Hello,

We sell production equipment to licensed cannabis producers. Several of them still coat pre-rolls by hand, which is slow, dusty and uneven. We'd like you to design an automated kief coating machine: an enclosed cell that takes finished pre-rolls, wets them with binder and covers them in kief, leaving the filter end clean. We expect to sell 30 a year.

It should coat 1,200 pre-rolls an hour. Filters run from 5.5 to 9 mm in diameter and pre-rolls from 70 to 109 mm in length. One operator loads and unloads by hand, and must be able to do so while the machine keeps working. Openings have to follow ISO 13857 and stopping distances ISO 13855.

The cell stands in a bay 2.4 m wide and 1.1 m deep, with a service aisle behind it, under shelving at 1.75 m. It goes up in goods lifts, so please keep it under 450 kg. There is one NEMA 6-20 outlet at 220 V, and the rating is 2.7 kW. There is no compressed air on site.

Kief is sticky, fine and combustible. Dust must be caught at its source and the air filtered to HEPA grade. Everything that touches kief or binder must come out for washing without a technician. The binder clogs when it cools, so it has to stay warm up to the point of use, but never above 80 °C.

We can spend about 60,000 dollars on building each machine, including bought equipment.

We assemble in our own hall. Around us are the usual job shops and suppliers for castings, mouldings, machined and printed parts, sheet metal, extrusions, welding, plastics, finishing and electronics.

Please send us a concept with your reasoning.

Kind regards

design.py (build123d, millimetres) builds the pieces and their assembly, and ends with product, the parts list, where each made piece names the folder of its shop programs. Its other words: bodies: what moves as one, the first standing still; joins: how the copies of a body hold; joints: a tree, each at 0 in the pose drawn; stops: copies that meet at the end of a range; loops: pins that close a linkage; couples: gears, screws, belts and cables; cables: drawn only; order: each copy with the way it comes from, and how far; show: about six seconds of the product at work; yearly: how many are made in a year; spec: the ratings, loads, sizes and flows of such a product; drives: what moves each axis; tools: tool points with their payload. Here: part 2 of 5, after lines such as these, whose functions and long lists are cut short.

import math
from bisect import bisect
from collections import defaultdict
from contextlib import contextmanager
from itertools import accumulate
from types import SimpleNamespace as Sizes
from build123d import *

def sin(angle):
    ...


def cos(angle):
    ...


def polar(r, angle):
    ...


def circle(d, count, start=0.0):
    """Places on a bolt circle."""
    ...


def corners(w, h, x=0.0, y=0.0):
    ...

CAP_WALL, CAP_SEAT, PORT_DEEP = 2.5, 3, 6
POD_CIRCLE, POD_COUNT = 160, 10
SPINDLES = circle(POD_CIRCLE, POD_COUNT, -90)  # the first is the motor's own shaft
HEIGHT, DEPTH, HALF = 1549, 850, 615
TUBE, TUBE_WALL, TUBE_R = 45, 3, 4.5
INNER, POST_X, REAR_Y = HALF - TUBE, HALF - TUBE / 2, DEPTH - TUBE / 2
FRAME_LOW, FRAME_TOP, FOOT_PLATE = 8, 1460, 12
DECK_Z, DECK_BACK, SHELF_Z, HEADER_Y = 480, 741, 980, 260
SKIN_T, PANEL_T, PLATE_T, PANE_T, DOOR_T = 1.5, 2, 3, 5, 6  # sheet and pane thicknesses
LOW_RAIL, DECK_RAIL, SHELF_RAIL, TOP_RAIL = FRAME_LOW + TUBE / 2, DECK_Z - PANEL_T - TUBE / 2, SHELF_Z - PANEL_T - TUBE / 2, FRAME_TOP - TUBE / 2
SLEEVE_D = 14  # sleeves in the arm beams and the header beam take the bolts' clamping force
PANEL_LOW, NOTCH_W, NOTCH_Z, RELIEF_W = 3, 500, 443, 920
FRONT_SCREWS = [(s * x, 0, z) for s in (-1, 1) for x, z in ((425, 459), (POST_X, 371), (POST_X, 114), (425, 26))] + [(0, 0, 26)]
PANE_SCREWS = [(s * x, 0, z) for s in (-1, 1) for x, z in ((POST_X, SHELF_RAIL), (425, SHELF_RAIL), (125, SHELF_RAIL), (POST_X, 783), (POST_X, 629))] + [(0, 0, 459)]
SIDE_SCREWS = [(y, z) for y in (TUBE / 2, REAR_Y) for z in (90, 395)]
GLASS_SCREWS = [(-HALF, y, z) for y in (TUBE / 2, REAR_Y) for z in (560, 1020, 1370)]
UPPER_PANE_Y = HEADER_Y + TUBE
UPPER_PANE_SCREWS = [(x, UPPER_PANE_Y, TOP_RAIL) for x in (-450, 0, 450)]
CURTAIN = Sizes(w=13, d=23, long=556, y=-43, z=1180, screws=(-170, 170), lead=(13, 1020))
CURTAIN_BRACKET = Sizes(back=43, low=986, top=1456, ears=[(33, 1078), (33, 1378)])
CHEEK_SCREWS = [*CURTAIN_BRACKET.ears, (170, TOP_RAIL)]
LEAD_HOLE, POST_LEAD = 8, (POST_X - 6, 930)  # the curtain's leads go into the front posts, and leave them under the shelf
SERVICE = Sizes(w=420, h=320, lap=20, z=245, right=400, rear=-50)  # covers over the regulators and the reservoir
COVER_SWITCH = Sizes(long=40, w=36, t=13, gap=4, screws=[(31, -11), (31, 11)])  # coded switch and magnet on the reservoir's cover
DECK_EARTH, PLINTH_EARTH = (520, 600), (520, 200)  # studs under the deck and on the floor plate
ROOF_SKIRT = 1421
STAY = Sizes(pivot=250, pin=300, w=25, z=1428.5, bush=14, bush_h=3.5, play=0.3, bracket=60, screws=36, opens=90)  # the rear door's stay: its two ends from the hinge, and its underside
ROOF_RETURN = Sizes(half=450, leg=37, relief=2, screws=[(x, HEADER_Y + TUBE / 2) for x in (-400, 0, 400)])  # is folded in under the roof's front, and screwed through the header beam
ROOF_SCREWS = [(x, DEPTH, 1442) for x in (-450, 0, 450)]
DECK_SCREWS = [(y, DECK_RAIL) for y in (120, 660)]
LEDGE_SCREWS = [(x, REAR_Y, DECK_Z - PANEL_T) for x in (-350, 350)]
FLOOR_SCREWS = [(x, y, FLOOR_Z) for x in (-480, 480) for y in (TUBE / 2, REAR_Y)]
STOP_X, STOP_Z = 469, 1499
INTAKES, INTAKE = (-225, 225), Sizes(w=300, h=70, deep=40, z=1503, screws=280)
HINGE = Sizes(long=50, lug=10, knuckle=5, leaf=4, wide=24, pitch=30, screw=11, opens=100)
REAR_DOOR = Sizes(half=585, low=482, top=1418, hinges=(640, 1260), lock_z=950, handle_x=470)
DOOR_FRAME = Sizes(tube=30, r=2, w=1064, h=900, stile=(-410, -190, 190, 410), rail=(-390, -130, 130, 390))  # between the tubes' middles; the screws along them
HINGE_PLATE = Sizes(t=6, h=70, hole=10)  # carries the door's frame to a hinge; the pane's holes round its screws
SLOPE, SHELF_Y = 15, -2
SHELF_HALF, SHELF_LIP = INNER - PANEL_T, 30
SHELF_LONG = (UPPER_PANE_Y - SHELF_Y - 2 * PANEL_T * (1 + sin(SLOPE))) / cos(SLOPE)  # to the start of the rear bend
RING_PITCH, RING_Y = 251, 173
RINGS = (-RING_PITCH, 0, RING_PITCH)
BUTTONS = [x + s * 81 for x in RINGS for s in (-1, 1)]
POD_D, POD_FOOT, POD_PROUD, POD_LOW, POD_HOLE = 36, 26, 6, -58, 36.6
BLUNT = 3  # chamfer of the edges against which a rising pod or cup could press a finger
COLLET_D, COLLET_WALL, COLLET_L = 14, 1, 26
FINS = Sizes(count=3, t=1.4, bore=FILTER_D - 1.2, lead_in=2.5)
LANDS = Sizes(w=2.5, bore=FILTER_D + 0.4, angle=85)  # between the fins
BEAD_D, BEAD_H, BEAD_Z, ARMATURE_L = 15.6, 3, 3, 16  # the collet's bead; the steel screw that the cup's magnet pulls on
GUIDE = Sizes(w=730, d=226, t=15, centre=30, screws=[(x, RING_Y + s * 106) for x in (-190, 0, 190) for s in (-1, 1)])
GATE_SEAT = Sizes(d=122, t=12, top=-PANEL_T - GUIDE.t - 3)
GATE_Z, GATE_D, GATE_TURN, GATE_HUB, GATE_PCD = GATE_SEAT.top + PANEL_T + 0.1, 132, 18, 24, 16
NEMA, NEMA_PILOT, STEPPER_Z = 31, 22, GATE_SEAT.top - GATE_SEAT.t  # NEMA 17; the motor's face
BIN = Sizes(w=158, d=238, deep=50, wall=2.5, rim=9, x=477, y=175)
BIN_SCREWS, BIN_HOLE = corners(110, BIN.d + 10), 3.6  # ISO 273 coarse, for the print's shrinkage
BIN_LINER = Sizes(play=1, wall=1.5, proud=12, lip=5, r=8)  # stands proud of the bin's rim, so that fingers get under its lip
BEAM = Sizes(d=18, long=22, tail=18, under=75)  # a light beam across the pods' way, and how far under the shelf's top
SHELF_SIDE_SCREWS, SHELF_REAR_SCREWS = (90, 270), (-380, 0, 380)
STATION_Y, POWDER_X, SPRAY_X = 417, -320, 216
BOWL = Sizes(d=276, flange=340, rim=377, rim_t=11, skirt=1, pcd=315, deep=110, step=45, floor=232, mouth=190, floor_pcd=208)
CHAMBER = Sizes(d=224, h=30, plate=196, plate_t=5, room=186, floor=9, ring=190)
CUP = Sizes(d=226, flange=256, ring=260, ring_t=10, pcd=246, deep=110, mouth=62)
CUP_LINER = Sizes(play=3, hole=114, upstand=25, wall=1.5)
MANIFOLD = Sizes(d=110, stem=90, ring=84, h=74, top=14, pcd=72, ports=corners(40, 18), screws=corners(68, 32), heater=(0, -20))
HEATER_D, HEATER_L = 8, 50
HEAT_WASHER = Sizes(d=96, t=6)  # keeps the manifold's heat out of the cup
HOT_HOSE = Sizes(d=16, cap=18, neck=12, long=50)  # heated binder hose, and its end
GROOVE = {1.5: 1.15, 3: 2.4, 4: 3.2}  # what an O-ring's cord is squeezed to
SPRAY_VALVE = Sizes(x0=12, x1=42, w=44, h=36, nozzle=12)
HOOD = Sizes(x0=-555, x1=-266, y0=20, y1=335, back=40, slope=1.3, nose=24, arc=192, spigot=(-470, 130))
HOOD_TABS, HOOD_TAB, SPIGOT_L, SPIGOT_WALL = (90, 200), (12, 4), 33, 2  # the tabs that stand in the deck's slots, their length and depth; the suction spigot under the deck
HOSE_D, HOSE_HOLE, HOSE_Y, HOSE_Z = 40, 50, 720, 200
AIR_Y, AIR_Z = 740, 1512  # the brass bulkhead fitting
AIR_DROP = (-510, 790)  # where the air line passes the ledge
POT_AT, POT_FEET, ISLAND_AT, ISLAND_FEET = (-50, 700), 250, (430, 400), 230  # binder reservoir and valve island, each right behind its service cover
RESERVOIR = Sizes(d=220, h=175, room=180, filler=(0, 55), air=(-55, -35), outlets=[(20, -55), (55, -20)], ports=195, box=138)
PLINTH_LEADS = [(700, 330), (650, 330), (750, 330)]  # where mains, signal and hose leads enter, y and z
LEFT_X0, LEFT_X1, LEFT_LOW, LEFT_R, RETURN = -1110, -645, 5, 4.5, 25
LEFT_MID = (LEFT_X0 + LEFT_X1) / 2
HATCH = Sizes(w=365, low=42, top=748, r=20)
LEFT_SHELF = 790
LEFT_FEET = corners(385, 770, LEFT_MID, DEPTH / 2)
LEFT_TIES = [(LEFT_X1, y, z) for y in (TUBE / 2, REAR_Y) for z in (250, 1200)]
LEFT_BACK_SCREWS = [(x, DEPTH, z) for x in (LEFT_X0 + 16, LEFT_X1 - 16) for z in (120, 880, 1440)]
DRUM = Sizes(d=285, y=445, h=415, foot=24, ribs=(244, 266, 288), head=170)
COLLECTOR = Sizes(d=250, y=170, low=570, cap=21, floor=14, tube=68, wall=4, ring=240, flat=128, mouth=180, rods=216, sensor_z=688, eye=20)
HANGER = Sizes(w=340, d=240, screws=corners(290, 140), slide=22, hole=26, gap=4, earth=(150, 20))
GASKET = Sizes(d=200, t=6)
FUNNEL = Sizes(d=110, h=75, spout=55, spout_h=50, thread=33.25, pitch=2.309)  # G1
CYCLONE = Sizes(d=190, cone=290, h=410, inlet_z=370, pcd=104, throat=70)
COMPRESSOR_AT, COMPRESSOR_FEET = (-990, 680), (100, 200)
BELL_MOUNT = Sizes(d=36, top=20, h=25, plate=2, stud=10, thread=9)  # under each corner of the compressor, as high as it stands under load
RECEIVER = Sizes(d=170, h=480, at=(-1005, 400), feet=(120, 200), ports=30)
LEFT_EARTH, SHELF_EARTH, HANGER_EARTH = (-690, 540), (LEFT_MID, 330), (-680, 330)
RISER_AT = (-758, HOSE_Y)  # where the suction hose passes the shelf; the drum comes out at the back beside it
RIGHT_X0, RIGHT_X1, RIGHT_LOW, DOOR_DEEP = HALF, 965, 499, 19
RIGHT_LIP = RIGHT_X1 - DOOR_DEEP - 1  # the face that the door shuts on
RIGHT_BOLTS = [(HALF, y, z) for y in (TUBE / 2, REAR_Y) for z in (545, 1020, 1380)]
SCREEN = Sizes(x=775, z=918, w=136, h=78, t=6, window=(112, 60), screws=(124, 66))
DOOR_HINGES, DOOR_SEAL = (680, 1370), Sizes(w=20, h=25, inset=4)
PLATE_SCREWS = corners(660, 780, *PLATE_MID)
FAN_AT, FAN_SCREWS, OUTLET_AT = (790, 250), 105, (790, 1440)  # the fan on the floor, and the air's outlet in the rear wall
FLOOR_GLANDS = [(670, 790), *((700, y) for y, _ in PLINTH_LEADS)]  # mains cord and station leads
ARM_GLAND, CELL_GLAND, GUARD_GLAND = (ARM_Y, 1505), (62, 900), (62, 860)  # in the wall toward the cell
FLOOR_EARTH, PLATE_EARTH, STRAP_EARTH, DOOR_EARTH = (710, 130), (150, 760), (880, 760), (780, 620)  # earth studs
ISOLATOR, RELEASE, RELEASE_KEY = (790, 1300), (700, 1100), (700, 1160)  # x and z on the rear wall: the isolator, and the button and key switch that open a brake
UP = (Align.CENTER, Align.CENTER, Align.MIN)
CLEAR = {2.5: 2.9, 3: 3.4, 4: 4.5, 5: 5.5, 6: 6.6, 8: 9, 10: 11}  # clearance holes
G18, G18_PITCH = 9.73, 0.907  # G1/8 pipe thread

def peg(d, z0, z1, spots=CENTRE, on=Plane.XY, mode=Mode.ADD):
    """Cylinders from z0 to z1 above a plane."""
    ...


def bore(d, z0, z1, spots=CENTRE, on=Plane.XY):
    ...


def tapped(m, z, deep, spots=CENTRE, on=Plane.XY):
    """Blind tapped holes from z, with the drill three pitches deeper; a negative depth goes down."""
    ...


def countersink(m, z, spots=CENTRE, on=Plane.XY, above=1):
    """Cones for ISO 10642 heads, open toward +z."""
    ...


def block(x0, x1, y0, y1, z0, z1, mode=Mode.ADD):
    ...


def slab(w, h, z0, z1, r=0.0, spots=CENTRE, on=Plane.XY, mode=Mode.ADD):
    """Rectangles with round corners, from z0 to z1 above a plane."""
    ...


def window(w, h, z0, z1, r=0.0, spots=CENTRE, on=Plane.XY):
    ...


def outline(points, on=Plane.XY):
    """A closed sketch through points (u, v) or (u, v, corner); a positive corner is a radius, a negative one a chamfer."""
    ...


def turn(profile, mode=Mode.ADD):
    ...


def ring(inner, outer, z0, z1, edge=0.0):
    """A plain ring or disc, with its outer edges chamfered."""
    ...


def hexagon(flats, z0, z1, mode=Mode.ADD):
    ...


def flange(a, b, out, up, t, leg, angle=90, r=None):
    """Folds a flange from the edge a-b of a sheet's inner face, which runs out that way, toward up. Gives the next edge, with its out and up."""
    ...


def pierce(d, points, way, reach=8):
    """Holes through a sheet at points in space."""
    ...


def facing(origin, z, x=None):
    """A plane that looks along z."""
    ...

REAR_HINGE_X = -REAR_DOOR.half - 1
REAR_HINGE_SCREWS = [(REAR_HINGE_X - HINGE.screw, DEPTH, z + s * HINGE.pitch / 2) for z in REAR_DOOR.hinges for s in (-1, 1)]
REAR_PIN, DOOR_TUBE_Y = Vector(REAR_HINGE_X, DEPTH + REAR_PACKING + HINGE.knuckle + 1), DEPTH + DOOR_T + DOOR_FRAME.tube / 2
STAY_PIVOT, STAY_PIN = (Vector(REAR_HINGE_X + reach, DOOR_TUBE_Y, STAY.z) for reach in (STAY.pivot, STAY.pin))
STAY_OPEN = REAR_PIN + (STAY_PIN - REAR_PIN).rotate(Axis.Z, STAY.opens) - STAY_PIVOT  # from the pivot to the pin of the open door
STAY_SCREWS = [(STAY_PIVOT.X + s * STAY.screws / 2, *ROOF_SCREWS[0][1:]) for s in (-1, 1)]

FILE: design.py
def make_foot_plate():
    """Is welded under a post and takes the levelling foot."""
    with BuildPart() as foot:
        slab(TUBE, TUBE, 0, FOOT_PLATE, TUBE_R)
        bore(12, 0, FOOT_PLATE)
    return foot.part


def make_beam_sleeve():
    with BuildPart() as sleeve:
        ring(CLEAR[8], SLEEVE_D, 0, TUBE - TUBE_WALL)
    return sleeve.part


def make_post_cap():
    with BuildPart() as cap:
        slab(TUBE, TUBE, 0, PLATE_T, TUBE_R)
    return cap.part


# ---------------------------------------------------------------- cell: panels and glazing, each drawn in the machine's directions
X, Y, Z = Vector(1, 0, 0), Vector(0, 1, 0), Vector(0, 0, 1)
PANE_HOLE = 8  # leaves the polycarbonate room to grow


def plate(points, on, t):
    extrude(outline(points, on), amount=t, dir=on.z_dir)


def make_front_panel():
    n, r = NOTCH_W / 2, RELIEF_W / 2
    with BuildPart() as panel:
        plate([(-HALF, PANEL_LOW, 3), (-r, PANEL_LOW, 2), (-r, FRAME_LOW + 1, 2), (r, FRAME_LOW + 1, 2), (r, PANEL_LOW, 2), (HALF, PANEL_LOW, 3),
               (HALF, DECK_Z, 3), (n, DECK_Z, 5), (n, NOTCH_Z, 2), (-n, NOTCH_Z, 2), (-n, DECK_Z, 5), (-HALF, DECK_Z, 3)], Plane.XZ, PANEL_T)
        pierce(PANE_HOLE, FRONT_SCREWS, Y)
    return panel.part


CLINCH_HOLE = {4: 5.4, 5: 6.4, 6: 8.7}


def service_screws(middle):
    return corners(SERVICE.w - SERVICE.lap, SERVICE.h - SERVICE.lap, middle, SERVICE.z)


def service_opening(middle, on):
    window(SERVICE.w - 2 * SERVICE.lap, SERVICE.h - 2 * SERVICE.lap, -PANEL_T, PANEL_T, 25, [(middle, SERVICE.z)], on)
    bore(CLINCH_HOLE[6], -PANEL_T, PANEL_T, service_screws(middle), on)


def make_service_cover(further=()):
    with BuildPart() as cover:
        slab(SERVICE.w, SERVICE.h, 0, PANEL_T, 8, [(0, SERVICE.z)])
        bore(7, 0, PANEL_T, service_screws(0))
        if further:
            bore(CLEAR[4], 0, PANEL_T, further)
    return cover.part


SWITCH_X = SERVICE.w / 2 - SERVICE.lap - 1  # from the opening's middle to the gap between switch and magnet
SWITCH_SCREWS = {s: [(SWITCH_X + s * (COVER_SWITCH.gap / 2 + u), SERVICE.z + v) for u, v in COVER_SWITCH.screws] for s in (-1, 1)}


def make_pot_cover():
    """Carries the magnet of its switch."""
    return make_service_cover([(-x, z) for x, z in SWITCH_SCREWS[-1]])


def make_rear_panel():
    with BuildPart() as panel:
        slab(2 * HALF, DECK_Z - PANEL_LOW, 0, -PANEL_T, 3, [(0, (DECK_Z + PANEL_LOW) / 2)], Plane.XZ)
        pierce(PANE_HOLE, FRONT_SCREWS, Y)
        service_opening(SERVICE.rear, Plane.XZ)
        pierce(CLEAR[4], [(SERVICE.rear + x, 0, z) for x, z in SWITCH_SCREWS[1]], Y)
    return panel.part


def side_panel(top, hole, d, service=None):
    with BuildPart() as panel:
        slab(DEPTH, top - PANEL_LOW, 0, PANEL_T, 3, [(DEPTH / 2, (top + PANEL_LOW) / 2)], Plane.YZ)
        bore(PANE_HOLE, 0, PANEL_T, SIDE_SCREWS, Plane.YZ)
        for size, spots in zip(d, hole):
            bore(size, 0, PANEL_T, spots, Plane.YZ)
        if service:
            service_opening(service, Plane.YZ)
    return panel.part


LEFT_LEAD = (620, 120)  # the extractor's and compressor's leads cross here, y and z
GLAND_HOLE = 20.4  # M20 cable gland


def make_left_panel():
    return side_panel(DECK_Z, ([(HOSE_Y, HOSE_Z)], [LEFT_LEAD], [p[1:] for p in LEFT_TIES if p[2] < DECK_Z]), (HOSE_HOLE, GLAND_HOLE, 18))


def make_right_panel():
    return side_panel(RIGHT_LOW - 1, (PLINTH_LEADS,), (GLAND_HOLE,), SERVICE.right)


def front_pane_outline():
    n, low, top = NOTCH_W / 2 - 2, DECK_Z + 1, SHELF_Z - 4
    return [(-HALF, low, 3), (-n, low, 6), (-n, NOTCH_Z + 2, 3), (n, NOTCH_Z + 2, 3), (n, low, 6), (HALF, low, 3), (HALF, top, 3), (-HALF, top, 3)]


def make_front_pane():
    with BuildPart() as pane:
        plate(front_pane_outline(), Plane.XZ, PANE_T)
        pierce(PANE_HOLE, PANE_SCREWS, Y)
        pierce(16.2, [(x, 0, SHELF_RAIL) for x in BUTTONS], Y)
    return pane.part


SHELF = Plane((0, SHELF_Y, SHELF_Z), x_dir=X, z_dir=(0, -sin(SLOPE), cos(SLOPE)))
SHELF_REAR_Z = SHELF.from_local_coords((0, SHELF_LONG, -2 * PANEL_T)).Z - 16  # the screws in the shelf's rear flange


def make_upper_pane():
    low = SHELF_REAR_Z - 14
    with BuildPart() as pane:
        slab(2 * INNER - 12, FRAME_TOP - 2 - low, 0, -PANE_T, 3, [(0, (FRAME_TOP - 2 + low) / 2)], Plane.XZ)
        pierce(PANE_HOLE, [(x, 0, z) for x, _, z in UPPER_PANE_SCREWS] + [(x, 0, SHELF_REAR_Z) for x in SHELF_REAR_SCREWS], Y)
    return pane.part


def make_side_pane():
    with BuildPart() as pane:
        slab(DEPTH, FRAME_TOP - DECK_Z - 1, 0, -PANE_T, 3, [(DEPTH / 2, (FRAME_TOP + DECK_Z + 1) / 2)], Plane.YZ)
        pierce(PANE_HOLE, [(0, y, z) for _, y, z in GLASS_SCREWS], X)
        pierce(18, [(0, y, z) for _, y, z in LEFT_TIES if z > DECK_Z], X)
    return pane.part


REAR_DOOR_SCREWS = [(REAR_HINGE_X + 2 * HINGE.screw, z) for _, _, z in REAR_HINGE_SCREWS]
TARGET_X = INNER - 16
TARGET_SCREWS = [(TARGET_X, REAR_DOOR.lock_z + s * 20) for s in (-1, 1)]
HANDLE_SCREWS = [(REAR_DOOR.handle_x, REAR_DOOR.lock_z + s * 48) for s in (-1, 1)]
DOOR_MID = (REAR_DOOR.top + REAR_DOOR.low) / 2
DOOR_FRAME_SCREWS = [(s * DOOR_FRAME.w / 2, DOOR_MID + z) for s in (-1, 1) for z in DOOR_FRAME.stile] + [(x, DOOR_MID + s * DOOR_FRAME.h / 2) for s in (-1, 1) for x in DOOR_FRAME.rail]


def make_rear_door():
    d = REAR_DOOR
    with BuildPart() as pane:
        slab(2 * d.half, d.top - d.low, 0, -DOOR_T, 3, [(0, DOOR_MID)], Plane.XZ)
        bore(PANE_HOLE, 0, -DOOR_T, DOOR_FRAME_SCREWS, Plane.XZ)
        bore(CLEAR[4], 0, -DOOR_T, TARGET_SCREWS + HANDLE_SCREWS, Plane.XZ)
        bore(HINGE_PLATE.hole, 0, -DOOR_T, REAR_DOOR_SCREWS, Plane.XZ)
    return pane.part


def make_hinge_plate():
    """Is welded to the door's stile, so that the frame hangs on the hinges and the pane carries nothing; x = 0 is the hinge's pin."""
    x0, x1 = -REAR_DOOR.half - REAR_HINGE_X, -(DOOR_FRAME.w + DOOR_FRAME.tube) / 2 - REAR_HINGE_X
    with BuildPart() as lug:
        plate([(x0, -HINGE_PLATE.h / 2, 3), (x1, -HINGE_PLATE.h / 2), (x1, HINGE_PLATE.h / 2), (x0, HINGE_PLATE.h / 2, 3)], Plane.XY, HINGE_PLATE.t)
        bore(CLEAR[4], 0, HINGE_PLATE.t, [(2 * HINGE.screw, s * HINGE.pitch / 2) for s in (-1, 1)])
    return lug.part


def make_door_stay():
    """The end of its slot stops the door, 190 from the hinge: a push of 50 N on the handle pulls on it with 280 N. The pivot is on the origin."""
    first, last, slot = STAY.pin - STAY.pivot - 3, STAY_OPEN.length - STAY.play / 2, STAY.bush + STAY.play
    with BuildPart() as stay:
        with BuildSketch():
            SlotCenterPoint((last / 2 + 1, 0), (0, 0), STAY.w)
            SlotCenterPoint(((first + last) / 2, 0), (last, 0), slot, mode=Mode.SUBTRACT)
            Circle(slot / 2, mode=Mode.SUBTRACT)
        extrude(amount=PLATE_T)
    return stay.part


def make_stay_bracket():
    """An angle under two of the roof's screws; the stay's pivot is on the origin."""
    t, half, wall = PLATE_T, STAY.bracket / 2, DEPTH + SKIN_T - DOOR_TUBE_Y
    with BuildPart() as angle:
        plate([(-half, wall + 2 * t), (half, wall + 2 * t), (half, STAY.w / 2 + 3, 6), (-half, STAY.w / 2 + 3, 6)], Plane.XY.offset(-t), t)
        flange((-half, wall + 2 * t, 0), (half, wall + 2 * t, 0), -Y, Z, t, FRAME_TOP - STAY.z - 2 * t)
        bore(CLINCH_HOLE[6], -t, 0)
        pierce(CLEAR[6], [Vector(p) - STAY_PIVOT for p in STAY_SCREWS], Y)
    return angle.part


def make_floor_plate():
    with BuildPart() as floor:
        slab(2 * INNER - 12, DEPTH - 4, 0, PLATE_T, 3, [(0, DEPTH / 2)])
        bore(PANE_HOLE, 0, PLATE_T, [p[:2] for p in FLOOR_SCREWS])
        bore(CLINCH_HOLE[6], 0, PLATE_T, POT_SCREWS + ISLAND_SCREWS)
        bore(5, 0, PLATE_T, [PLINTH_EARTH])
    return floor.part


POT_SCREWS = [(POT_AT[0] + x, POT_AT[1] + y) for x, y in circle(POT_FEET, 3, -90)]
ISLAND_SCREWS = [(ISLAND_AT[0], ISLAND_AT[1] + s * ISLAND_FEET / 2) for s in (-1, 1)]
BOWL_SCREWS, CUP_SCREWS = circle(BOWL.pcd, 6), circle(CUP.pcd, 4, 45)
HOOD_SIDES = {"left": HOOD.x0, "right": HOOD.x1 - SKIN_T}


def make_deck():
    """z = 0 is its top; it hangs between the side rails by its flanges and lies on the front rail."""
    t, half, back = PANEL_T, INNER - 2 * PANEL_T, DECK_BACK - 2 * PANEL_T
    with BuildPart() as deck:
        block(-half, half, 0, back, -t, 0)
        for s in (-1, 1):
            flange((s * half, TUBE + 15, -t), (s * half, back, -t), X * s, -Z, t, 36)
            pierce(PANE_HOLE, [(s * INNER, y, z - DECK_Z) for y, z in DECK_SCREWS], X, 3)
        flange((-half, back, -t), (half, back, -t), Y, -Z, t, 36)
        for x, d, hole, screws in ((POWDER_X, BOWL.d + 14, 6.2, BOWL_SCREWS), (SPRAY_X, CUP.d + 9, CLEAR[4], CUP_SCREWS)):  # the heads of the bowl's screws drop into their holes and centre it
            bore(d, -t, 0, [(x, STATION_Y)])
            bore(hole, -t, 0, [(x + u, STATION_Y + v) for u, v in screws])
        bore(HOSE_D - 2 * SPIGOT_WALL, -t, 0, [HOOD.spigot])
        window(SKIN_T + 0.7, HOOD_TAB[0] + 0.7, -t, 0, 0, [(x + SKIN_T / 2, y) for x in HOOD_SIDES.values() for y in HOOD_TABS])
        bore(5, -t, 0, [DECK_EARTH])
    return deck.part


def make_rear_ledge():
    with BuildPart() as ledge:
        slab(2 * INNER - 2, DEPTH - DECK_BACK - 2, 0, PLATE_T, 2, [(0, (DEPTH + DECK_BACK) / 2)])
        bore(PANE_HOLE, 0, PLATE_T, [p[:2] for p in LEDGE_SCREWS])
        bore(16, 0, PLATE_T, [AIR_DROP])
    return ledge.part


def make_roof():
    """z = 0 is its top; its rear wall reaches down over the top rail, and a return under its front wall lies on the header beam."""
    t, b, high, r = SKIN_T, 2 * SKIN_T, HEIGHT - FRAME_TOP, ROOF_RETURN
    x, y0, y1 = HALF - b, HEADER_Y + b, DEPTH + t - b
    with BuildPart() as roof:
        block(-x, x, y0, y1, -t, 0)
        flange((-x, y0, -t), (x, y0, -t), -Y, -Z, t, high - 2 * b)
        flange((-r.half, HEADER_Y + t, b - high), (r.half, HEADER_Y + t, b - high), -Z, Y, t, r.leg)
        flange((-x, y1, -t), (x, y1, -t), Y, -Z, t, HEIGHT - ROOF_SKIRT - b)
        for s in (-1, 1):
            flange((s * x, y0, -t), (s * x, y1, -t), X * s, -Z, t, high - b)
            block(s * (r.half + r.relief), s * HALF, HEADER_Y, HEADER_Y + t, -high, -b - 1)  # ears close the front corners
        bore(CLINCH_HOLE[6], -high, t - high, r.screws)
        pierce(22.3, [(STOP_X, HEADER_Y, STOP_Z - HEIGHT)], Y)  # 22 mm stop button
        pierce(PANE_HOLE, [(u, v, z - HEIGHT) for u, v, z in ROOF_SCREWS + STAY_SCREWS], Y)
        pierce(CLEAR[4], [(u + s * INTAKE.screws / 2, DEPTH, INTAKE.z - HEIGHT) for u in INTAKES for s in (-1, 1)], Y)
        window(22, 50, -DEPTH - 4, -DEPTH + 2, 4, [(u + 28 * k, INTAKE.z - HEIGHT) for u in INTAKES for k in range(-4, 5)], Plane.XZ)  # air intakes
        for s, (y, z), w in ((-1, (AIR_Y, AIR_Z), 22), (1, ARM_GLAND, 36)):  # notches for the air fitting and the gland
            window(w, 2 * (z - FRAME_TOP) + w, s * (HALF - b), s * (HALF + 1), 8, [(y, -high)], Plane.YZ)
    return roof.part


# ---------------------------------------------------------------- loading shelf
POD_SPOTS = [(ring_x + x, RING_Y + y) for ring_x in RINGS for x, y in SPINDLES]
STEPPER_SPOTS = [spot for ring_x in RINGS for spot in corners(NEMA, NEMA, ring_x, RING_Y)]
SHELF_SIDE_Z = -20  # the screws in the shelf's side flanges
BIN_HOLES = [(s * BIN.x + x, BIN.y + y) for s in (-1, 1) for x, y in BIN_SCREWS]


def make_shelf():
    t, half = PANEL_T, SHELF_HALF - 2 * PANEL_T
    with BuildPart() as shelf:
        block(-half, half, 0, SHELF_LONG, -t, 0)
        for s in (-1, 1):
            flange((s * half, 60, -t), (s * half, SHELF_LONG - 12, -t), X * s, -Z, t, SHELF_LIP)
            pierce(CLINCH_HOLE[6], [(s * SHELF_HALF, y, SHELF_SIDE_Z) for y in SHELF_SIDE_SCREWS], X, 3)
        flange((-half, SHELF_LONG, -t), (half, SHELF_LONG, -t), Y, -Z, t, SHELF_LIP, 90 + SLOPE)
        pierce(CLINCH_HOLE[6], [SHELF.to_local_coords(Vector(x, UPPER_PANE_Y, SHELF_REAR_Z)) for x in SHELF_REAR_SCREWS], (0, cos(SLOPE), -sin(SLOPE)), 3)
        for d, spots in ((POD_HOLE + 0.6, POD_SPOTS), (CLEAR[3], STEPPER_SPOTS), (CLEAR[5], GUIDE.screws), (3, BIN_HOLES)):
            bore(d, -t, 0, spots)
        window(BIN.w + 1, BIN.d + 1, -t, 0, 6, [(s * BIN.x, BIN.y) for s in (-1, 1)])
    return shelf.part


CHEEK_HOLES = [tuple(SHELF.from_local_coords((0, y, SHELF_SIDE_Z)))[1:] for y in SHELF_SIDE_SCREWS]
BEAM_AT = tuple(SHELF.from_local_coords((0, RING_Y + SPINDLES[3][1], -BEAM.under)))[1:]


def make_cheek():
    """Side wall of the loading niche; the shelf hangs from two of them."""
    low, step = SHELF_Z - 40, TOP_RAIL - TUBE / 2 - 6
    with BuildPart() as cheek:
        plate([(TUBE_R, SHELF_Z + 4), (TUBE + 8, SHELF_Z + 4, 3), (TUBE + 8, low, 3), (BEAM_AT[0] + BEAM.d, low, 3), (UPPER_PANE_Y, SHELF_REAR_Z - 30, 3), (UPPER_PANE_Y, step, 3),
               (HEADER_Y - TUBE, step, 3), (HEADER_Y - TUBE, FRAME_TOP - 2, 3), (TUBE_R, FRAME_TOP - 2, 3)], Plane.YZ, PANEL_T)
        for d, spots in ((PANE_HOLE, CHEEK_SCREWS + CHEEK_HOLES), (LEAD_HOLE, [CURTAIN.lead]), (BEAM.d + 0.3, [BEAM_AT])):
            bore(d, 0, PANEL_T, spots, Plane.YZ)
    return cheek.part


def make_pod_guide():
    """Keeps the pods upright; z = 0 lies against the shelf."""
    with BuildPart() as guide:
        slab(GUIDE.w, GUIDE.d, -GUIDE.t, 0, 10, [(0, RING_Y)])
        for d, spots in ((POD_HOLE, POD_SPOTS), (CLEAR[3], STEPPER_SPOTS), (5, GUIDE.screws), (GUIDE.centre, [(x, RING_Y) for x in RINGS])):
            bore(d, -GUIDE.t, 0, spots)
        with Locations(*[(x, y, -GUIDE.t) for x, y in POD_SPOTS]):
            Cone(POD_HOLE / 2 + BLUNT, POD_HOLE / 2, BLUNT, align=UP, mode=Mode.SUBTRACT)
    return guide.part


COLLET_Z, POD_SOLE = POD_PROUD - COLLET_L, facing((0, 0, POD_LOW), -Z, X)


def pod_profile():
    return [(0, POD_LOW), (POD_FOOT, POD_LOW, -1.5), (POD_FOOT, GATE_Z), (POD_D, GATE_Z, -0.5), (POD_D, POD_PROUD, 4), (COLLET_D, POD_PROUD, -1), (COLLET_D, COLLET_Z), (0, COLLET_Z)]


def make_pod():
    """Its shoulder rests on a finger of the gate."""
    with BuildPart() as pod:
        turn(pod_profile())
        bore(BEAD_D, COLLET_Z + BEAD_Z, COLLET_Z + BEAD_Z + BEAD_H)
        tapped(6, 0, -ARMATURE_L - 1.5, on=POD_SOLE)
        countersink(6, 0, on=POD_SOLE)
    return pod.part


def collet_profile():
    """A thin sleeve; the bead keeps it in the pod when a pre-roll is drawn out."""
    inner, top = COLLET_D - 2 * COLLET_WALL, BEAD_Z + BEAD_H - 0.2
    return [(inner, 0), (COLLET_D - 0.8, 0), (COLLET_D, BEAD_Z), (BEAD_D, top - 1), (BEAD_D, top), (COLLET_D, top), (COLLET_D, COLLET_L), (inner, COLLET_L)]


def make_collet():
    """Silicone of 60 Shore A. Three slanted fins centre the filter and hold it with 1.4 N; three solid lands, backed by the pod's bore, keep it within 2 degrees of straight in the spray."""
    inner = COLLET_D - 2 * COLLET_WALL
    with BuildPart() as collet:
        with BuildSketch():
            with PolarLocations(FINS.bore / 2, FINS.count):
                Rectangle(FINS.t, inner, align=(Align.MIN, Align.MIN))
            with PolarLocations(LANDS.bore / 2, FINS.count, LANDS.angle):
                Rectangle(inner, LANDS.w, align=(Align.MIN, Align.CENTER))
            Circle((inner + COLLET_WALL) / 2, mode=Mode.INTERSECT)
        extrude(amount=COLLET_L)
        turn([(0, COLLET_L - FINS.lead_in), (FINS.bore - 0.4, COLLET_L - FINS.lead_in), (inner + 1, COLLET_L), (0, COLLET_L)], Mode.SUBTRACT)
        turn(collet_profile())
    return collet.part


GATE_HOLES = circle(GATE_PCD, 3, 60)


def make_gate():
    """A star whose fingers carry the pods; half a pitch on, its scallops let them down."""
    r = NEMA / math.sqrt(2)
    with BuildPart() as gate:
        with BuildSketch():
            Circle(GATE_D / 2)
            with Locations(*circle(POD_CIRCLE, POD_COUNT, -90 - GATE_TURN)):
                Circle(POD_D / 2 + 1.5, mode=Mode.SUBTRACT)
            for a in range(45, 360, 90):  # round the spacers, which stop the gate at both ends
                SlotArc(CenterArc((0, 0), r, a - GATE_TURN, GATE_TURN, mode=Mode.PRIVATE), 6.4, mode=Mode.SUBTRACT)
        extrude(amount=-PANEL_T)
        bore(5.2, 0, -PANEL_T)
        bore(CLEAR[3], 0, -PANEL_T, GATE_HOLES)
    return gate.part


GATE_HUB_H = 9
HUB_SCREW_PLANE = facing((10, 0, -GATE_HUB_H / 2), X)


def gate_hub_profile():
    return [(5.02, -GATE_HUB_H), (GATE_HUB, -GATE_HUB_H, -0.5), (GATE_HUB, 0, -0.5), (5.02, 0)]

def make_gate_hub():
    with BuildPart() as boss:
        turn(gate_hub_profile())
        bore(3, 0, -GATE_HUB_H, GATE_HOLES)
        bore(3, 3, -9, on=HUB_SCREW_PLANE)
    return boss.part


KEY_WAY = facing((GATE_SEAT.d / 2, 0, GATE_Z - PANEL_T - GATE_HUB_H / 2), X)


def gate_seat_profile():
    top, d = GATE_SEAT.top, GATE_SEAT.d
    return [(NEMA_PILOT + 0.1, STEPPER_Z), (d, STEPPER_Z, -BLUNT), (d, top, -0.5), (GATE_HUB + 2, top, -0.5), (GATE_HUB + 2, STEPPER_Z + 2.5), (NEMA_PILOT + 0.1, STEPPER_Z + 2.5)]


def make_gate_seat():
    """Takes the hand that loads a pod, and the pull of ten magnets, off the motor's bearings."""
    with BuildPart() as seat:
        turn(gate_seat_profile())
        bore(CLEAR[3], STEPPER_Z, GATE_SEAT.top, corners(NEMA, NEMA))
        bore(4.5, 1, -GATE_SEAT.d / 2, on=KEY_WAY)  # to the hub's set screw
    return seat.part


def make_stepper():
    with BuildPart() as motor:
        slab(42.3, 42.3, -20, 0)
        chamfer(motor.edges().filter_by(Axis.Z), 4.5)
        peg(NEMA_PILOT, 0, 2)
        bore(5.1, -10.1, 2)
        bore(3, -4.5, 0, corners(NEMA, NEMA))
    return motor.part


def make_stepper_shaft():
    with BuildPart() as shaft:
        ring(0, 5, -10, 22, 0.4)
        block(2, 3, -3, 3, 4, 22, Mode.SUBTRACT)
    return shaft.part


def make_bin():
    """It closes an opening in the guard, so it is screwed to the shelf."""
    b = BIN
    with BuildPart() as tray:
        slab(b.w, b.d, -b.deep, 0, 6)
        slab(b.w + 2 * b.rim, b.d + 2 * b.rim, 0, b.wall, 6)
        window(b.w - 2 * b.wall, b.d - 2 * b.wall, b.wall - b.deep, b.wall, 6 - b.wall)
        bore(BIN_HOLE, 0, b.wall, BIN_SCREWS)
    return tray.part


def make_bin_liner():
    """Stands loose in its bin, and lifts out to be washed while the bin keeps the guard closed."""
    b, k = BIN, BIN_LINER
    w, d = (size - 2 * (b.wall + k.play) for size in (b.w, b.d))
    low, top = b.wall - b.deep, b.wall + k.proud
    with BuildPart() as liner:
        slab(w, d, low, top, k.r)
        slab(w + 2 * k.lip, d + 2 * k.lip, top - k.wall, top, k.r + k.lip)
        window(w - 2 * k.wall, d - 2 * k.wall, low + k.wall, top, k.r - k.wall)
    return liner.part


CURTAIN_HOLES = [(CURTAIN.d / 2, along) for along in CURTAIN.screws]
CURTAIN_SCREWS = [(CURTAIN.y + u, CURTAIN.z + v) for u, v in CURTAIN_HOLES]


def make_light_curtain():
    """Sender or receiver: z = 0 lies on its bracket."""
    c = CURTAIN
    with BuildPart() as bar:
        block(0, c.d, -c.long / 2, c.long / 2, 0, c.w)
        window(9, c.long - 16, c.w - 0.5, c.w, 2, [(c.d / 2, 0)])
        bore(4, 0, 8, CURTAIN_HOLES)
    return bar.part


def make_curtain_bracket():
    """Goes under the cheek's screws, and holds a bar of the curtain before the post."""
    c, b = CURTAIN, CURTAIN_BRACKET
    with BuildPart() as sheet:
        slab(b.back - c.y, b.top - b.low, 0, PANEL_T, 3, [((b.back + c.y) / 2, (b.top + b.low) / 2)], Plane.YZ)
        for d, spots in ((CLEAR[6], b.ears), (LEAD_HOLE, [c.lead]), (CLEAR[4], CURTAIN_SCREWS)):
            bore(d, 0, PANEL_T, spots, Plane.YZ)
    return sheet.part


def make_light_beam():
    """Sender or receiver in a threaded barrel, M18 x 1; z = 0 is under its hexagon, and it looks toward -z."""
    with BuildPart() as barrel:
        ring(0, BEAM.d, -BEAM.long, BEAM.tail, 0.6)
        hexagon(24, 0, 4)
    return barrel.part


# ---------------------------------------------------------------- stations
def spun(mandrel, t):
    """The half section of a spun shell from its inner line (diameter, z, inner radius); the metal lies to the right of that line."""
    points, far = [Vector(p[0] / 2, p[1]) for p in mandrel], []
    for k, p in enumerate(points):
        ways = [(b - a).normalized() for a, b in zip(points[max(k - 1, 0):], points[max(k - 1, 0) + 1:k + 2])]
        normals = [Vector(w.Y, -w.X) for w in ways]
        mitre = (normals[0] + normals[-1]).normalized()
        q = p + mitre * t / mitre.dot(normals[0])
        far.append((2 * q.X, q.Y, *[r + math.copysign(t, ways[0].cross(ways[-1]).Z) for r in mandrel[k][2:]]))
    return [*mandrel, *far[::-1]]


def bowl_mandrel():
    b = BOWL
    return [(b.mouth, -b.deep), (b.floor, -b.deep, 5), (b.d - 6, -b.step, 20), (b.d, SKIN_T, 6), (b.flange, SKIN_T)]


BOWL_FLOOR_SCREWS = circle(BOWL.floor_pcd, 6)


def make_powder_bowl():
    with BuildPart() as bowl:
        turn(spun(bowl_mandrel(), SKIN_T))
        bore(CLEAR[3], -1, 3, BOWL_SCREWS)
        bore(CLEAR[4], -BOWL.deep - 3, -BOWL.deep + 1, BOWL_FLOOR_SCREWS)
    return bowl.part


def make_bowl_rim():
    """z = 0 lies on the bowl's flange; its skirt hides that flange."""
    with BuildPart() as rim:
        turn([(BOWL.d, 0), (BOWL.flange + 2, 0), (BOWL.flange + 2, -BOWL.skirt), (BOWL.rim, -BOWL.skirt), (BOWL.rim, BOWL.rim_t), (BOWL.d, BOWL.rim_t)])
        tapped(3, 0, 7.5, BOWL_SCREWS)
    return rim.part


def air_chamber_profile():
    c, ledge = CHAMBER, -CHAMBER.plate_t - GROOVE[3]
    return [(0, -c.h), (c.d, -c.h, -3), (c.d, 0, -0.5), (c.plate + 0.4, 0, -0.5), (c.plate + 0.4, ledge), (c.room, ledge), (c.room, c.floor - c.h), (0, c.floor - c.h)]


def make_air_chamber():
    with BuildPart() as chamber:
        turn(air_chamber_profile())
        tapped(4, 0, -10, BOWL_FLOOR_SCREWS)
        bore(G18, -CHAMBER.h, CHAMBER.floor - CHAMBER.h)  # G1/8
    return chamber.part


def make_porous_plate():
    with BuildPart() as disc:
        ring(0, CHAMBER.plate, -CHAMBER.plate_t, 0, 0.5)
    return disc.part


def cup_mandrel():
    c = CUP
    return [(c.mouth, -c.deep), (c.d - 12, -c.deep, 15), (c.d, SKIN_T, 5), (c.flange, SKIN_T)]


MANIFOLD_SCREWS = circle(MANIFOLD.pcd, 3, 90)


def make_spray_cup():
    with BuildPart() as cup:
        turn(spun(cup_mandrel(), SKIN_T))
        bore(CLEAR[4], -1, 3, CUP_SCREWS)
        bore(CLEAR[5], -CUP.deep - 3, -CUP.deep + 1, MANIFOLD_SCREWS)
    return cup.part


def make_cup_liner():
    """A trough that catches the overspray; it lifts out over the valves to be washed."""
    c, k = CUP, CUP_LINER
    foot, rim, floor = c.d - 12 - k.play, c.d - k.play, k.wall - c.deep
    with BuildPart() as trough:
        turn([(k.hole, -c.deep), (foot, -c.deep, 14), (rim, 0), (rim - 2 * k.wall, 0), (foot - 2 * k.wall, floor, 14 - k.wall), (k.hole + 2 * k.wall, floor, 3), (k.hole + 2 * k.wall, k.upstand - c.deep), (k.hole, k.upstand - c.deep)])
    return trough.part


def spray_ring_profile():
    return [(CUP.d, 0, -0.5), (CUP.ring, 0, -0.5), (CUP.ring, CUP.ring_t, -3), (CUP.d, CUP.ring_t, -1.5)]


def make_spray_ring():
    with BuildPart() as rim:
        turn(spray_ring_profile())
        tapped(4, 0, 6, CUP_SCREWS)
    return rim.part


def manifold_profile():
    m = MANIFOLD
    return [(0, 0), (m.ring, 0, -0.3), (m.ring, GROOVE[3]), (m.stem, GROOVE[3]), (m.stem, m.h - m.top - 8), (m.d, m.h - m.top), (m.d, m.h, -2), (0, m.h)]


PORT_THREAD, PORT_CORE, PORT_DEEP, PASSAGE, PORT_SEAL = 8, 8.8, 40, 5, 9
LEAD_BORE, LEAD_GLAND = 10.5, 12  # the valves' lead rises through the middle to a gland M12 x 1.5


def make_spray_manifold():
    """Leads binder and atomising air up to the two spray valves, and keeps the binder warm."""
    m = MANIFOLD
    with BuildPart() as post:
        turn(manifold_profile())
        for d, top in ((G18, PORT_THREAD), (PORT_CORE, PORT_DEEP), (PASSAGE, m.h)):  # G1/8 ports
            bore(d, 0, top, m.ports)
        bore(PORT_SEAL, m.h - GROOVE[1.5], m.h, m.ports)
        bore(LEAD_BORE, 0, m.h)
        bore(LEAD_GLAND, m.h - 11, m.h)
        bore(HEATER_D + 0.1, 0, HEATER_L, [m.heater])
        tapped(5, 0, 10, MANIFOLD_SCREWS)
        tapped(4, m.h, -9, m.screws)
    return post.part


def heat_washer_profile():
    return [(CUP.mouth, 0), (HEAT_WASHER.d, 0, -0.5), (HEAT_WASHER.d, HEAT_WASHER.t, -0.5), (CUP.mouth, HEAT_WASHER.t)]


def make_manifold_washer():
    """With it the manifold loses 33 W at 80 C, of the heater's 60."""
    with BuildPart() as washer:
        turn(heat_washer_profile())
        bore(CLEAR[5], 0, HEAT_WASHER.t, MANIFOLD_SCREWS)
    return washer.part


def make_heated_hose():
    """Its end on the manifold, G1/8 with a swivel; the heater runs up to the hexagon. The hose itself is among the cables."""
    h = HOT_HOSE
    with BuildPart() as end:
        turn([(0, -6), (G18, -6), (G18, 0), (h.neck, 0), (h.neck, 20), (h.cap, 20, 2), (h.cap, h.long, 1), (0, h.long)])
        hexagon(14, 12, 19)
        bore(4, -6, h.long)
    return end.part


def make_spray_valve():
    v, (port_x, port_y) = SPRAY_VALVE, MANIFOLD.ports[0]
    with BuildPart() as valve:
        slab(v.x1 - v.x0, v.w, 0, v.h, 3, [((v.x0 + v.x1) / 2, 0)])
        chamfer(valve.faces().sort_by(Axis.Z)[-1].edges(), 1.5)
        nozzle = facing((v.x1, 0, v.h / 2), X)
        peg(14, 0, v.nozzle - 5, on=nozzle)
        peg(7, 0, v.nozzle, on=nozzle)
        bore(1.5, v.nozzle, port_x - v.x1, on=nozzle)
        bore(PASSAGE, 0, v.h / 2, [(port_x, port_y), (port_x, -port_y)])
        bore(3, -port_y, port_y, on=facing((port_x, 0, v.h / 2), Y))
        bore(CLEAR[4], 0, v.h, [p for p in MANIFOLD.screws if p[0] > 0])
        bore(7.6, v.h - 4, v.h, [p for p in MANIFOLD.screws if p[0] > 0])
    return valve.part


HOOD_TOP = Plane((0, HOOD.y1, HOOD.back), x_dir=X, z_dir=(0, -sin(HOOD.slope), cos(HOOD.slope)))


def hood_line(inset, end=HOOD.y1):
    """The hood from the side, that far inside its outer face, and back to y = end."""
    def top(y):
        return y, HOOD.back - (inset + (HOOD.y1 - y) * sin(HOOD.slope)) / cos(HOOD.slope)
    rear = (2 * SKIN_T - inset,) * (end == HOOD.y1)
    return [(end - inset, 0), (*top(end - inset), *rear), (*top(HOOD.y0 + inset), HOOD.nose - inset), (HOOD.y0 + inset, 0)]


def hood_reach(x):
    """Where the arc round the powder bowl cuts the hood at x."""
    return STATION_Y - math.sqrt(HOOD.arc ** 2 - (x - POWDER_X) ** 2)


def make_hood():
    """Draws the dust off the powder bowl's rim, through the gap under its arc. It has no floor: it lifts off to be washed, and what has settled is brushed off the deck into the spigot.
    Its inside and its rim are bare, and the rim stands on the earthed deck."""
    h, bowl = HOOD, tuple(HOOD_TOP.to_local_coords(Vector(POWDER_X, STATION_Y, HOOD.back)))[:2]
    wall_end = POWDER_X - math.sqrt(h.arc ** 2 - (STATION_Y - h.y1) ** 2) - 2 * SKIN_T
    with BuildPart() as hood:
        plate(hood_line(0) + hood_line(SKIN_T)[::-1], Plane.YZ.offset(h.x0), h.x1 - h.x0)
        bore(2 * h.arc, 1, -2 * h.back, [bowl], HOOD_TOP)
        window(40, 8 * SKIN_T, 1, -2 * h.back, 0, [(wall_end + 20, 0)], HOOD_TOP)
    return hood.part


def make_hood_side(side):
    """Is welded into the hood; its two tabs stand in the deck's slots."""
    (long, deep), end = HOOD_TAB, HOOD.y1 if side == "left" else math.floor(hood_reach(HOOD_SIDES[side]))
    tabs = [corner for y in HOOD_TABS for corner in ((y - long / 2, 0), (y - long / 2, -deep, 1.5), (y + long / 2, -deep, 1.5), (y + long / 2, 0))]
    with BuildPart() as wall:
        plate(hood_line(SKIN_T, end) + tabs, Plane.YZ, SKIN_T)
    return wall.part


def make_deck_spigot():
    with BuildPart() as spigot:
        ring(HOSE_D - 2 * SPIGOT_WALL, HOSE_D, 0, SPIGOT_L)
    return spigot.part


def make_reservoir():
    """Heated pressure pot in an insulating jacket, with two dip tubes. It stays where it is, and is filled through the rear service opening by a cap that locks under pressure."""
    r = RESERVOIR
    with BuildPart() as pot:
        turn([(0, 0), (POT_FEET + 24, 0), (POT_FEET + 24, 3), (r.d, 3), (r.d, r.h, 8), (0, r.h), (0, r.h - 25), (r.room, r.h - 25), (r.room, 25, 12), (0, 25)])
        peg(70, r.h, r.h + 25, [r.filler])
        peg(HOT_HOSE.cap, r.h, r.ports, [r.air, *r.outlets])
        block(r.d / 2 - 6, r.box, -30, 30, 60, 140)  # thermostat and cut-out
        bore(CLEAR[6], 0, 3, circle(POT_FEET, 3, -90))
    return pot.part


def make_valve_island():
    """Filter, dump valve, three regulators with gauges, a flow meter and four solenoid valves on one base; without 24 V it vents the lines and the pot."""
    with BuildPart() as island:
        slab(ISLAND_FEET + 24, 90, 0, 3, 5)
        block(-100, 100, -40, 40, 3, 33)
        slab(18, 70, 33, 85, 2, [(x, 0) for x in (25, 45, 65, 85)])
        peg(28, 33, 110, [(x, 15) for x in (-82, -50, -18)])
        peg(26, 0, 26, [(x, 75) for x in (-82, -50, -18)], Plane.XZ.offset(-5))
        bore(CLEAR[6], 0, 3, [(s * ISLAND_FEET / 2, 0) for s in (-1, 1)])
    return island.part


# ---------------------------------------------------------------- extraction cabinet
def left_half(s):
    """One side with the top (s = -1) or the floor (s = 1), and a return for the back; two make the shell."""
    t, b = SKIN_T, LEFT_R + SKIN_T
    x, near, far = (LEFT_X0 + t, HEIGHT - b, LEFT_LOW + RETURN) if s < 0 else (LEFT_X1 - t, LEFT_LOW + b, HEIGHT - RETURN)
    back = DEPTH - 2 * t
    block(x, x + s * t, 0, back, near, far)
    level = flange((x, 0, near), (x, back, near), Z * -s, X * -s, t, LEFT_X1 - LEFT_X0 - 2 * b, r=LEFT_R)
    flange(*level, t, RETURN - b, r=LEFT_R)
    flange((x, back, near + s * 30), (x, back, far - s * 10), Y, X * -s, t, RETURN + 2)
    pierce(CLINCH_HOLE[6], [p for p in LEFT_BACK_SCREWS if (p[0] - LEFT_MID) * s > 0], Y, 2)


def make_extraction_hood():
    with BuildPart() as shell:
        left_half(-1)
    return shell.part


AIR_THREAD = 14  # bulkhead fitting, M14 x 1


def make_extraction_base():
    with BuildPart() as shell:
        left_half(1)
        for d, points in ((PANE_HOLE, LEFT_TIES), (HOSE_HOLE, [(LEFT_X1, HOSE_Y, HOSE_Z)]), (GLAND_HOLE + 14, [(LEFT_X1, *LEFT_LEAD)]), (AIR_THREAD + 0.3, [(LEFT_X1, AIR_Y, AIR_Z)])):
            pierce(d, points, X, 2)
        pierce(CLEAR[6], [(x, y, LEFT_LOW) for x, y in LEFT_FEET], Z, 2)
        pierce(5, [(*LEFT_EARTH, LEFT_LOW)], Z, 2)
    return shell.part


def make_extraction_front():
    t = SKIN_T
    with BuildPart() as front:
        slab(LEFT_X1 - LEFT_X0 - 2 * t, HEIGHT - LEFT_LOW - 2 * t, 0, -t, LEFT_R, [(0, (HEIGHT + LEFT_LOW) / 2)], Plane.XZ)
        window(HATCH.w, HATCH.top - HATCH.low, 0, -t, HATCH.r, [(0, (HATCH.top + HATCH.low) / 2)], Plane.XZ)
    return front.part


def make_extraction_back():
    with BuildPart() as back:
        slab(LEFT_X1 - LEFT_X0, HEIGHT - LEFT_LOW, 0, -SKIN_T, LEFT_R + SKIN_T, [(0, (HEIGHT + LEFT_LOW) / 2)], Plane.XZ)
        pierce(PANE_HOLE, [(x - LEFT_MID, 0, z) for x, _, z in LEFT_BACK_SCREWS], Y)
        window(280, 8, 0, -SKIN_T, 3, [(0, 960 + 24 * k) for k in range(8)], Plane.XZ)  # cooling air for the compressor
    return back.part


TIE_HOLES, TIE_ROD, CYCLONE_HOLES = circle(COLLECTOR.rods, 3, 90), 230, circle(CYCLONE.pcd, 3, 90)
HANGER_SCREWS, CYCLONE_STUDS = ([(LEFT_MID + x, COLLECTOR.y + y) for x, y in spots] for spots in (HANGER.screws, CYCLONE_HOLES))
COMPRESSOR_SCREWS = corners(*COMPRESSOR_FEET, *COMPRESSOR_AT)
RECEIVER_SCREWS = corners(*RECEIVER.feet, *RECEIVER.at)
SHELF_HOSES = [RISER_AT, (LEFT_MID, DRUM.y)]
LEFT_RISER = (-700, 600)  # the compressor's lead passes the shelf here


def make_extraction_shelf():
    with BuildPart() as shelf:
        block(LEFT_X0 + SKIN_T, LEFT_X1 - SKIN_T, SKIN_T + 6, DEPTH - 12, 0, PLATE_T)
        for d, spots in ((CYCLONE.throat, [(LEFT_MID, COLLECTOR.y)]), (HOSE_HOLE, SHELF_HOSES), (CLINCH_HOLE[6], COMPRESSOR_SCREWS + RECEIVER_SCREWS + HANGER_SCREWS),
                         (16, [LEFT_RISER]), (5, [SHELF_EARTH, HANGER_EARTH, *CYCLONE_STUDS])):
            bore(d, 0, PLATE_T, spots)
    return shelf.part


CAN_TOP = LEFT_SHELF - HANGER.gap - PLATE_T
CAN_H = CAN_TOP - COLLECTOR.low - COLLECTOR.cap - GROOVE[4] - COLLECTOR.tube
SENSOR_EYE, *SENSOR_SCREWS = [facing((*polar(COLLECTOR.d / 2, 90 + a), CAN_TOP - COLLECTOR.sensor_z), (*polar(1, 90 + a), 0)) for a in (0, -12, 12)]


def can_mandrel():
    """The collector's can, upside down."""
    return [(COLLECTOR.mouth, SKIN_T), (COLLECTOR.d - 2 * SKIN_T, SKIN_T, 12), (COLLECTOR.d - 2 * SKIN_T, CAN_H)]


def make_collector_can():
    with BuildPart() as can:
        turn(spun(can_mandrel(), SKIN_T))
        bore(CLEAR[5], -1, 3, circle(COLLECTOR.rods, 3, -90))
        bore(COLLECTOR.eye, 1, -3, on=SENSOR_EYE)  # the level switch can't see through metal
        for on in SENSOR_SCREWS:
            bore(CLEAR[4], 1, -3, on=on)
    return can.part


def make_collector_flange():
    """Is welded on the can. The collector comes out whole through the hatch, and is tipped and brushed out by this mouth; three thumb nuts under its floor open it for washing."""
    h = HANGER
    with BuildPart() as sheet:
        with BuildSketch():
            RectangleRounded(h.w, h.d, 15)
            Circle(COLLECTOR.mouth / 2, mode=Mode.SUBTRACT)
            for x, y in h.screws:
                SlotCenterPoint((x, y + h.slide / 2), (x, y), CLEAR[6], mode=Mode.SUBTRACT)
                with Locations((x, y + h.slide)):
                    Circle(h.hole / 2, mode=Mode.SUBTRACT)
        extrude(amount=PLATE_T)
        bore(CLINCH_HOLE[5], 0, PLATE_T, TIE_HOLES)
        bore(5, 0, PLATE_T, [h.earth])
    return sheet.part


def make_collector_gasket():
    """Closed-cell silicone foam, glued on the flange; the thumb screws squeeze it by a third, until the flange meets their nuts."""
    with BuildPart() as gasket:
        ring(COLLECTOR.mouth, GASKET.d, 0, GASKET.t)
    return gasket.part


def make_sight_tube():
    with BuildPart() as tube:
        ring(COLLECTOR.d - 2 * COLLECTOR.wall, COLLECTOR.d, 0, COLLECTOR.tube)
    return tube.part


def collector_floor_profile():
    c, top = COLLECTOR, COLLECTOR.cap + GROOVE[4] + 3
    return [(0, 0), (c.d, 0, 10), (c.d, c.cap), (c.ring, c.cap), (c.ring, top, -0.8), (c.ring - 8, top), (c.flat, c.floor), (0, c.floor)]


def make_collector_floor():
    with BuildPart() as floor:
        turn(collector_floor_profile())
        bore(FUNNEL.thread, 0, COLLECTOR.floor)  # G1
        bore(CLEAR[5], 0, 2 * COLLECTOR.cap, TIE_HOLES)
    return floor.part


def make_discharge_valve():
    f = FUNNEL
    with BuildPart() as valve:
        turn([(25, 11), (f.thread, 11, -1), (f.thread, 0), (f.d, 0, -1), (f.d, -f.h + 8), (f.spout, -f.h), (f.spout - 12, -f.h), (f.spout - 12, -f.h - 20), (25, -f.h - 20)])
    return valve.part


def make_discharge_cap():
    f = FUNNEL
    with BuildPart() as cap:
        turn([(0, -f.h - f.spout_h), (f.spout, -f.h - f.spout_h, -3), (f.spout, -f.h), (f.spout - 12, -f.h), (f.spout - 12, -f.h - f.spout_h + 5), (0, -f.h - f.spout_h + 5)])
    return cap.part


def make_level_switch():
    """Capacitive pad, curved to the can; drawn in the can's coordinates."""
    z = CAN_TOP - COLLECTOR.sensor_z
    with BuildPart() as pad:
        ring(COLLECTOR.d, COLLECTOR.d + 16, z - 16, z + 16, 1.5)
        block(-38, 38, 0, COLLECTOR.d, 0, CAN_H, Mode.INTERSECT)
        for on in SENSOR_SCREWS:
            bore(4, -1, 6.5, on=on)
    return pad.part


def make_cyclone():
    c = CYCLONE
    with BuildPart() as cone:
        inlet = facing((c.d / 2 - 25, 0, c.inlet_z), Y)
        turn([(0, 0), (c.pcd + 22, 0), (c.pcd + 22, 4), (c.throat + 4, 4), (c.throat + 4, 30), (c.d, c.cone), (c.d, c.h, 4), (HOSE_D, c.h), (HOSE_D, c.h + 40), (0, c.h + 40)])
        peg(HOSE_D, 0, 130, on=inlet)
        turn([(0, 0), (c.throat, 0), (c.throat, 30), (c.d - 4, c.cone), (c.d - 4, c.h - 2), (HOSE_D, c.h - 2), (HOSE_D, c.cone), (HOSE_D - 4, c.cone), (HOSE_D - 4, c.h + 40), (0, c.h + 40)], Mode.SUBTRACT)
        bore(HOSE_D - 4, 0, 130, on=inlet)
        bore(CLEAR[5], 0, 4, CYCLONE_HOLES)
    return cone.part


def make_drum():
    d = DRUM
    beads = [p for z in d.ribs for p in ((d.d, z - 9, 3), (d.d + 12, z, 5), (d.d, z + 9, 3))]
    with BuildPart() as drum:
        turn([(0, 12), (d.d, 12, 6), *beads, (d.d, d.h), (d.d - 3, d.h), (d.d - 3, 14, 5), (0, 14)])
    return drum.part


def make_drum_bumper():
    d = DRUM
    with BuildPart() as bumper:
        turn([(d.d - 50, 0), (d.d + 8, 0, 5), (d.d + 8, d.foot, 2), (d.d, d.foot), (d.d, 12, 6), (d.d - 50, 12)])
    return bumper.part


def make_blower_head():
    d = DRUM
    with BuildPart() as head:
        top = d.h + d.head
        turn([(HOSE_D - 4, d.h), (d.d + 6, d.h), (d.d + 6, d.h + 22, 6), (200, d.h + 30), (200, d.h + 70), (150, d.h + 70), (150, d.h + 120), (200, d.h + 120), (200, top, 25), (HOSE_D, top), (HOSE_D, top + 35), (HOSE_D - 4, top + 35)])
    return head.part


def make_filter_cartridge():
    with BuildPart() as cartridge:
        turn([(110, DRUM.h), (180, DRUM.h), (180, DRUM.h - 220, 4), (0, DRUM.h - 220), (0, DRUM.h - 215), (110, DRUM.h - 215)])
    return cartridge.part


def make_exhaust_filter():
    with BuildPart() as collar:
        ring(150, 196, DRUM.h + 70, DRUM.h + 120)
    return collar.part


def make_intake_filter():
    with BuildPart() as cassette:
        slab(INTAKE.w, INTAKE.h, 0, INTAKE.deep, 4)
        window(INTAKE.w - 44, INTAKE.h - 12, INTAKE.deep - 3, INTAKE.deep)
        bore(4, 0, 10, [(s * INTAKE.screws / 2, 0) for s in (-1, 1)])
    return cassette.part


def make_compressor():
    """Oil-free twin piston compressor on its mounting tray."""
    w, d = COMPRESSOR_FEET
    with BuildPart() as pump:
        slab(w + 26, d + 26, 0, 3, 6)
        block(-30, 30, -70, 70, 3, 30)
        peg(116, -80, 80, on=facing((0, 0, 75), Y))
        slab(80, 66, 75, 175, 10, [(0, -47), (0, 47)])
        peg(14, 175, 195, [(0, 47)])
        bore(CLEAR[6], 0, 3, corners(w, d))
    return pump.part


def make_compressor_mount():
    """A soft rubber bell between two steel plates, which keeps the pistons' shaking off the shelf."""
    m = BELL_MOUNT
    with BuildPart() as mount:
        turn([(0, -m.stud), (6, -m.stud, -0.6), (6, 0), (m.d, 0), (m.d, m.h / 2, 10), (m.top, m.h - m.plate), (m.top, m.h), (0, m.h)])
        bore(6, m.h - m.thread, m.h)
    return mount.part


def make_air_receiver():
    """Upright tank of 10 l on a foot plate, with its inlet and outlet on top."""
    r, (w, d) = RECEIVER, RECEIVER.feet
    with BuildPart() as tank:
        slab(w + 26, d + 26, 0, 3, 6)
        turn([(0, 3), (r.d - 50, 3), (r.d - 50, 20), (r.d, 20, 20), (r.d, r.h, 40), (0, r.h), (0, r.h - 2), (r.d - 4, r.h - 2, 38), (r.d - 4, 22, 18), (0, 22)])
        peg(14, r.h, r.h + 20, circle(2 * r.ports, 2, 90))
        bore(6, r.h - 2, r.h + 20, circle(2 * r.ports, 2, 90))
        bore(CLEAR[6], 0, 3, corners(w, d))
    return tank.part


# ---------------------------------------------------------------- control cabinet
SCREEN_SCREWS = corners(*SCREEN.screws, SCREEN.x, SCREEN.z)
DOOR_AXIS = (RIGHT_LIP + 0.5, DEPTH + HINGE.knuckle + 1)
DOOR_SCREWS = {s: [(DOOR_AXIS[0] + s * HINGE.screw, DEPTH, z + k * HINGE.pitch / 2) for z in DOOR_HINGES for k in (-1, 1)] for s in (-1, 1)}
ISOLATOR_SCREWS = [(ISOLATOR[0] + s * 18, DEPTH, ISOLATOR[1]) for s in (-1, 1)]
OUTLET_SCREWS = [(x, DEPTH, z) for x, z in corners(FAN_SCREWS, FAN_SCREWS, *OUTLET_AT)]


def air_slots(at, z0, z1, on=Plane.XY):
    """Slots that fill the circle of a 120 mm fan."""
    for k in range(-5, 6):
        window(5, 2 * round(math.sqrt(56 ** 2 - (9 * k) ** 2)), z0, z1, 2, [(at[0] + 9 * k, at[1])], on)


def make_control_shell():
    t, b, x = SKIN_T, 2 * SKIN_T, RIGHT_X0 + SKIN_T
    with BuildPart() as shell:
        block(RIGHT_X0, x, b, DEPTH - b, RIGHT_LOW, HEIGHT)
        for y, way in ((b, -Y), (DEPTH - b, Y)):
            flange(*flange((x, y, RIGHT_LOW), (x, y, HEIGHT), way, X, t, RIGHT_LIP - RIGHT_X0 - 2 * b), t, RETURN - b)
        for d, points in ((PANE_HOLE, RIGHT_BOLTS), (6, [(x, *p) for p in PLATE_SCREWS]), (GLAND_HOLE, [(x, *p) for p in (ARM_GLAND, CELL_GLAND, GUARD_GLAND)])):
            pierce(d, points, X, 2)
        window(*SCREEN.window, 1, -2, 2, [(SCREEN.x, SCREEN.z)], Plane.XZ)
        bore(CLEAR[3], 1, -2, SCREEN_SCREWS, Plane.XZ)
        pierce(CLINCH_HOLE[4], DOOR_SCREWS[-1] + OUTLET_SCREWS, Y, 2)
        pierce(CLEAR[4], ISOLATOR_SCREWS, Y, 2)
        pierce(10, [(ISOLATOR[0], DEPTH, ISOLATOR[1])], Y, 2)
        pierce(16.2, [(u, DEPTH, v) for u, v in (RELEASE, RELEASE_KEY)], Y, 2)
        air_slots(OUTLET_AT, -DEPTH - 1, -DEPTH + 2, Plane.XZ)
    return shell.part


STANDOFF_HOLE = 4.2  # for a self-clinching standoff M3


def control_end():
    """Top or floor of the cabinet, with its lip for the door; the outer face lies on z = 0."""
    t, x1 = SKIN_T, RIGHT_LIP - 2 * SKIN_T
    plate([(RIGHT_X0 + t, t, t), (x1 - 2, t), (x1 - 2, RETURN + 1), (x1, RETURN + 1), (x1, DEPTH - RETURN - 1), (x1 - 2, DEPTH - RETURN - 1), (x1 - 2, DEPTH - t), (RIGHT_X0 + t, DEPTH - t, t)], Plane.XY, t)
    flange((x1, RETURN + 1, t), (x1, DEPTH - RETURN - 1, t), X, Z, t, RETURN - 2 * t)


def make_control_top():
    with BuildPart() as top:
        control_end()
    return top.part


FAN_HOLES = corners(FAN_SCREWS, FAN_SCREWS, *FAN_AT)


def make_control_floor():
    with BuildPart() as floor:
        control_end()
        bore(GLAND_HOLE, 0, SKIN_T, FLOOR_GLANDS)
        bore(CLEAR[4], 0, SKIN_T, FAN_HOLES)
        bore(5, 0, SKIN_T, [FLOOR_EARTH, STRAP_EARTH])
        air_slots(FAN_AT, 0, SKIN_T)
    return floor.part
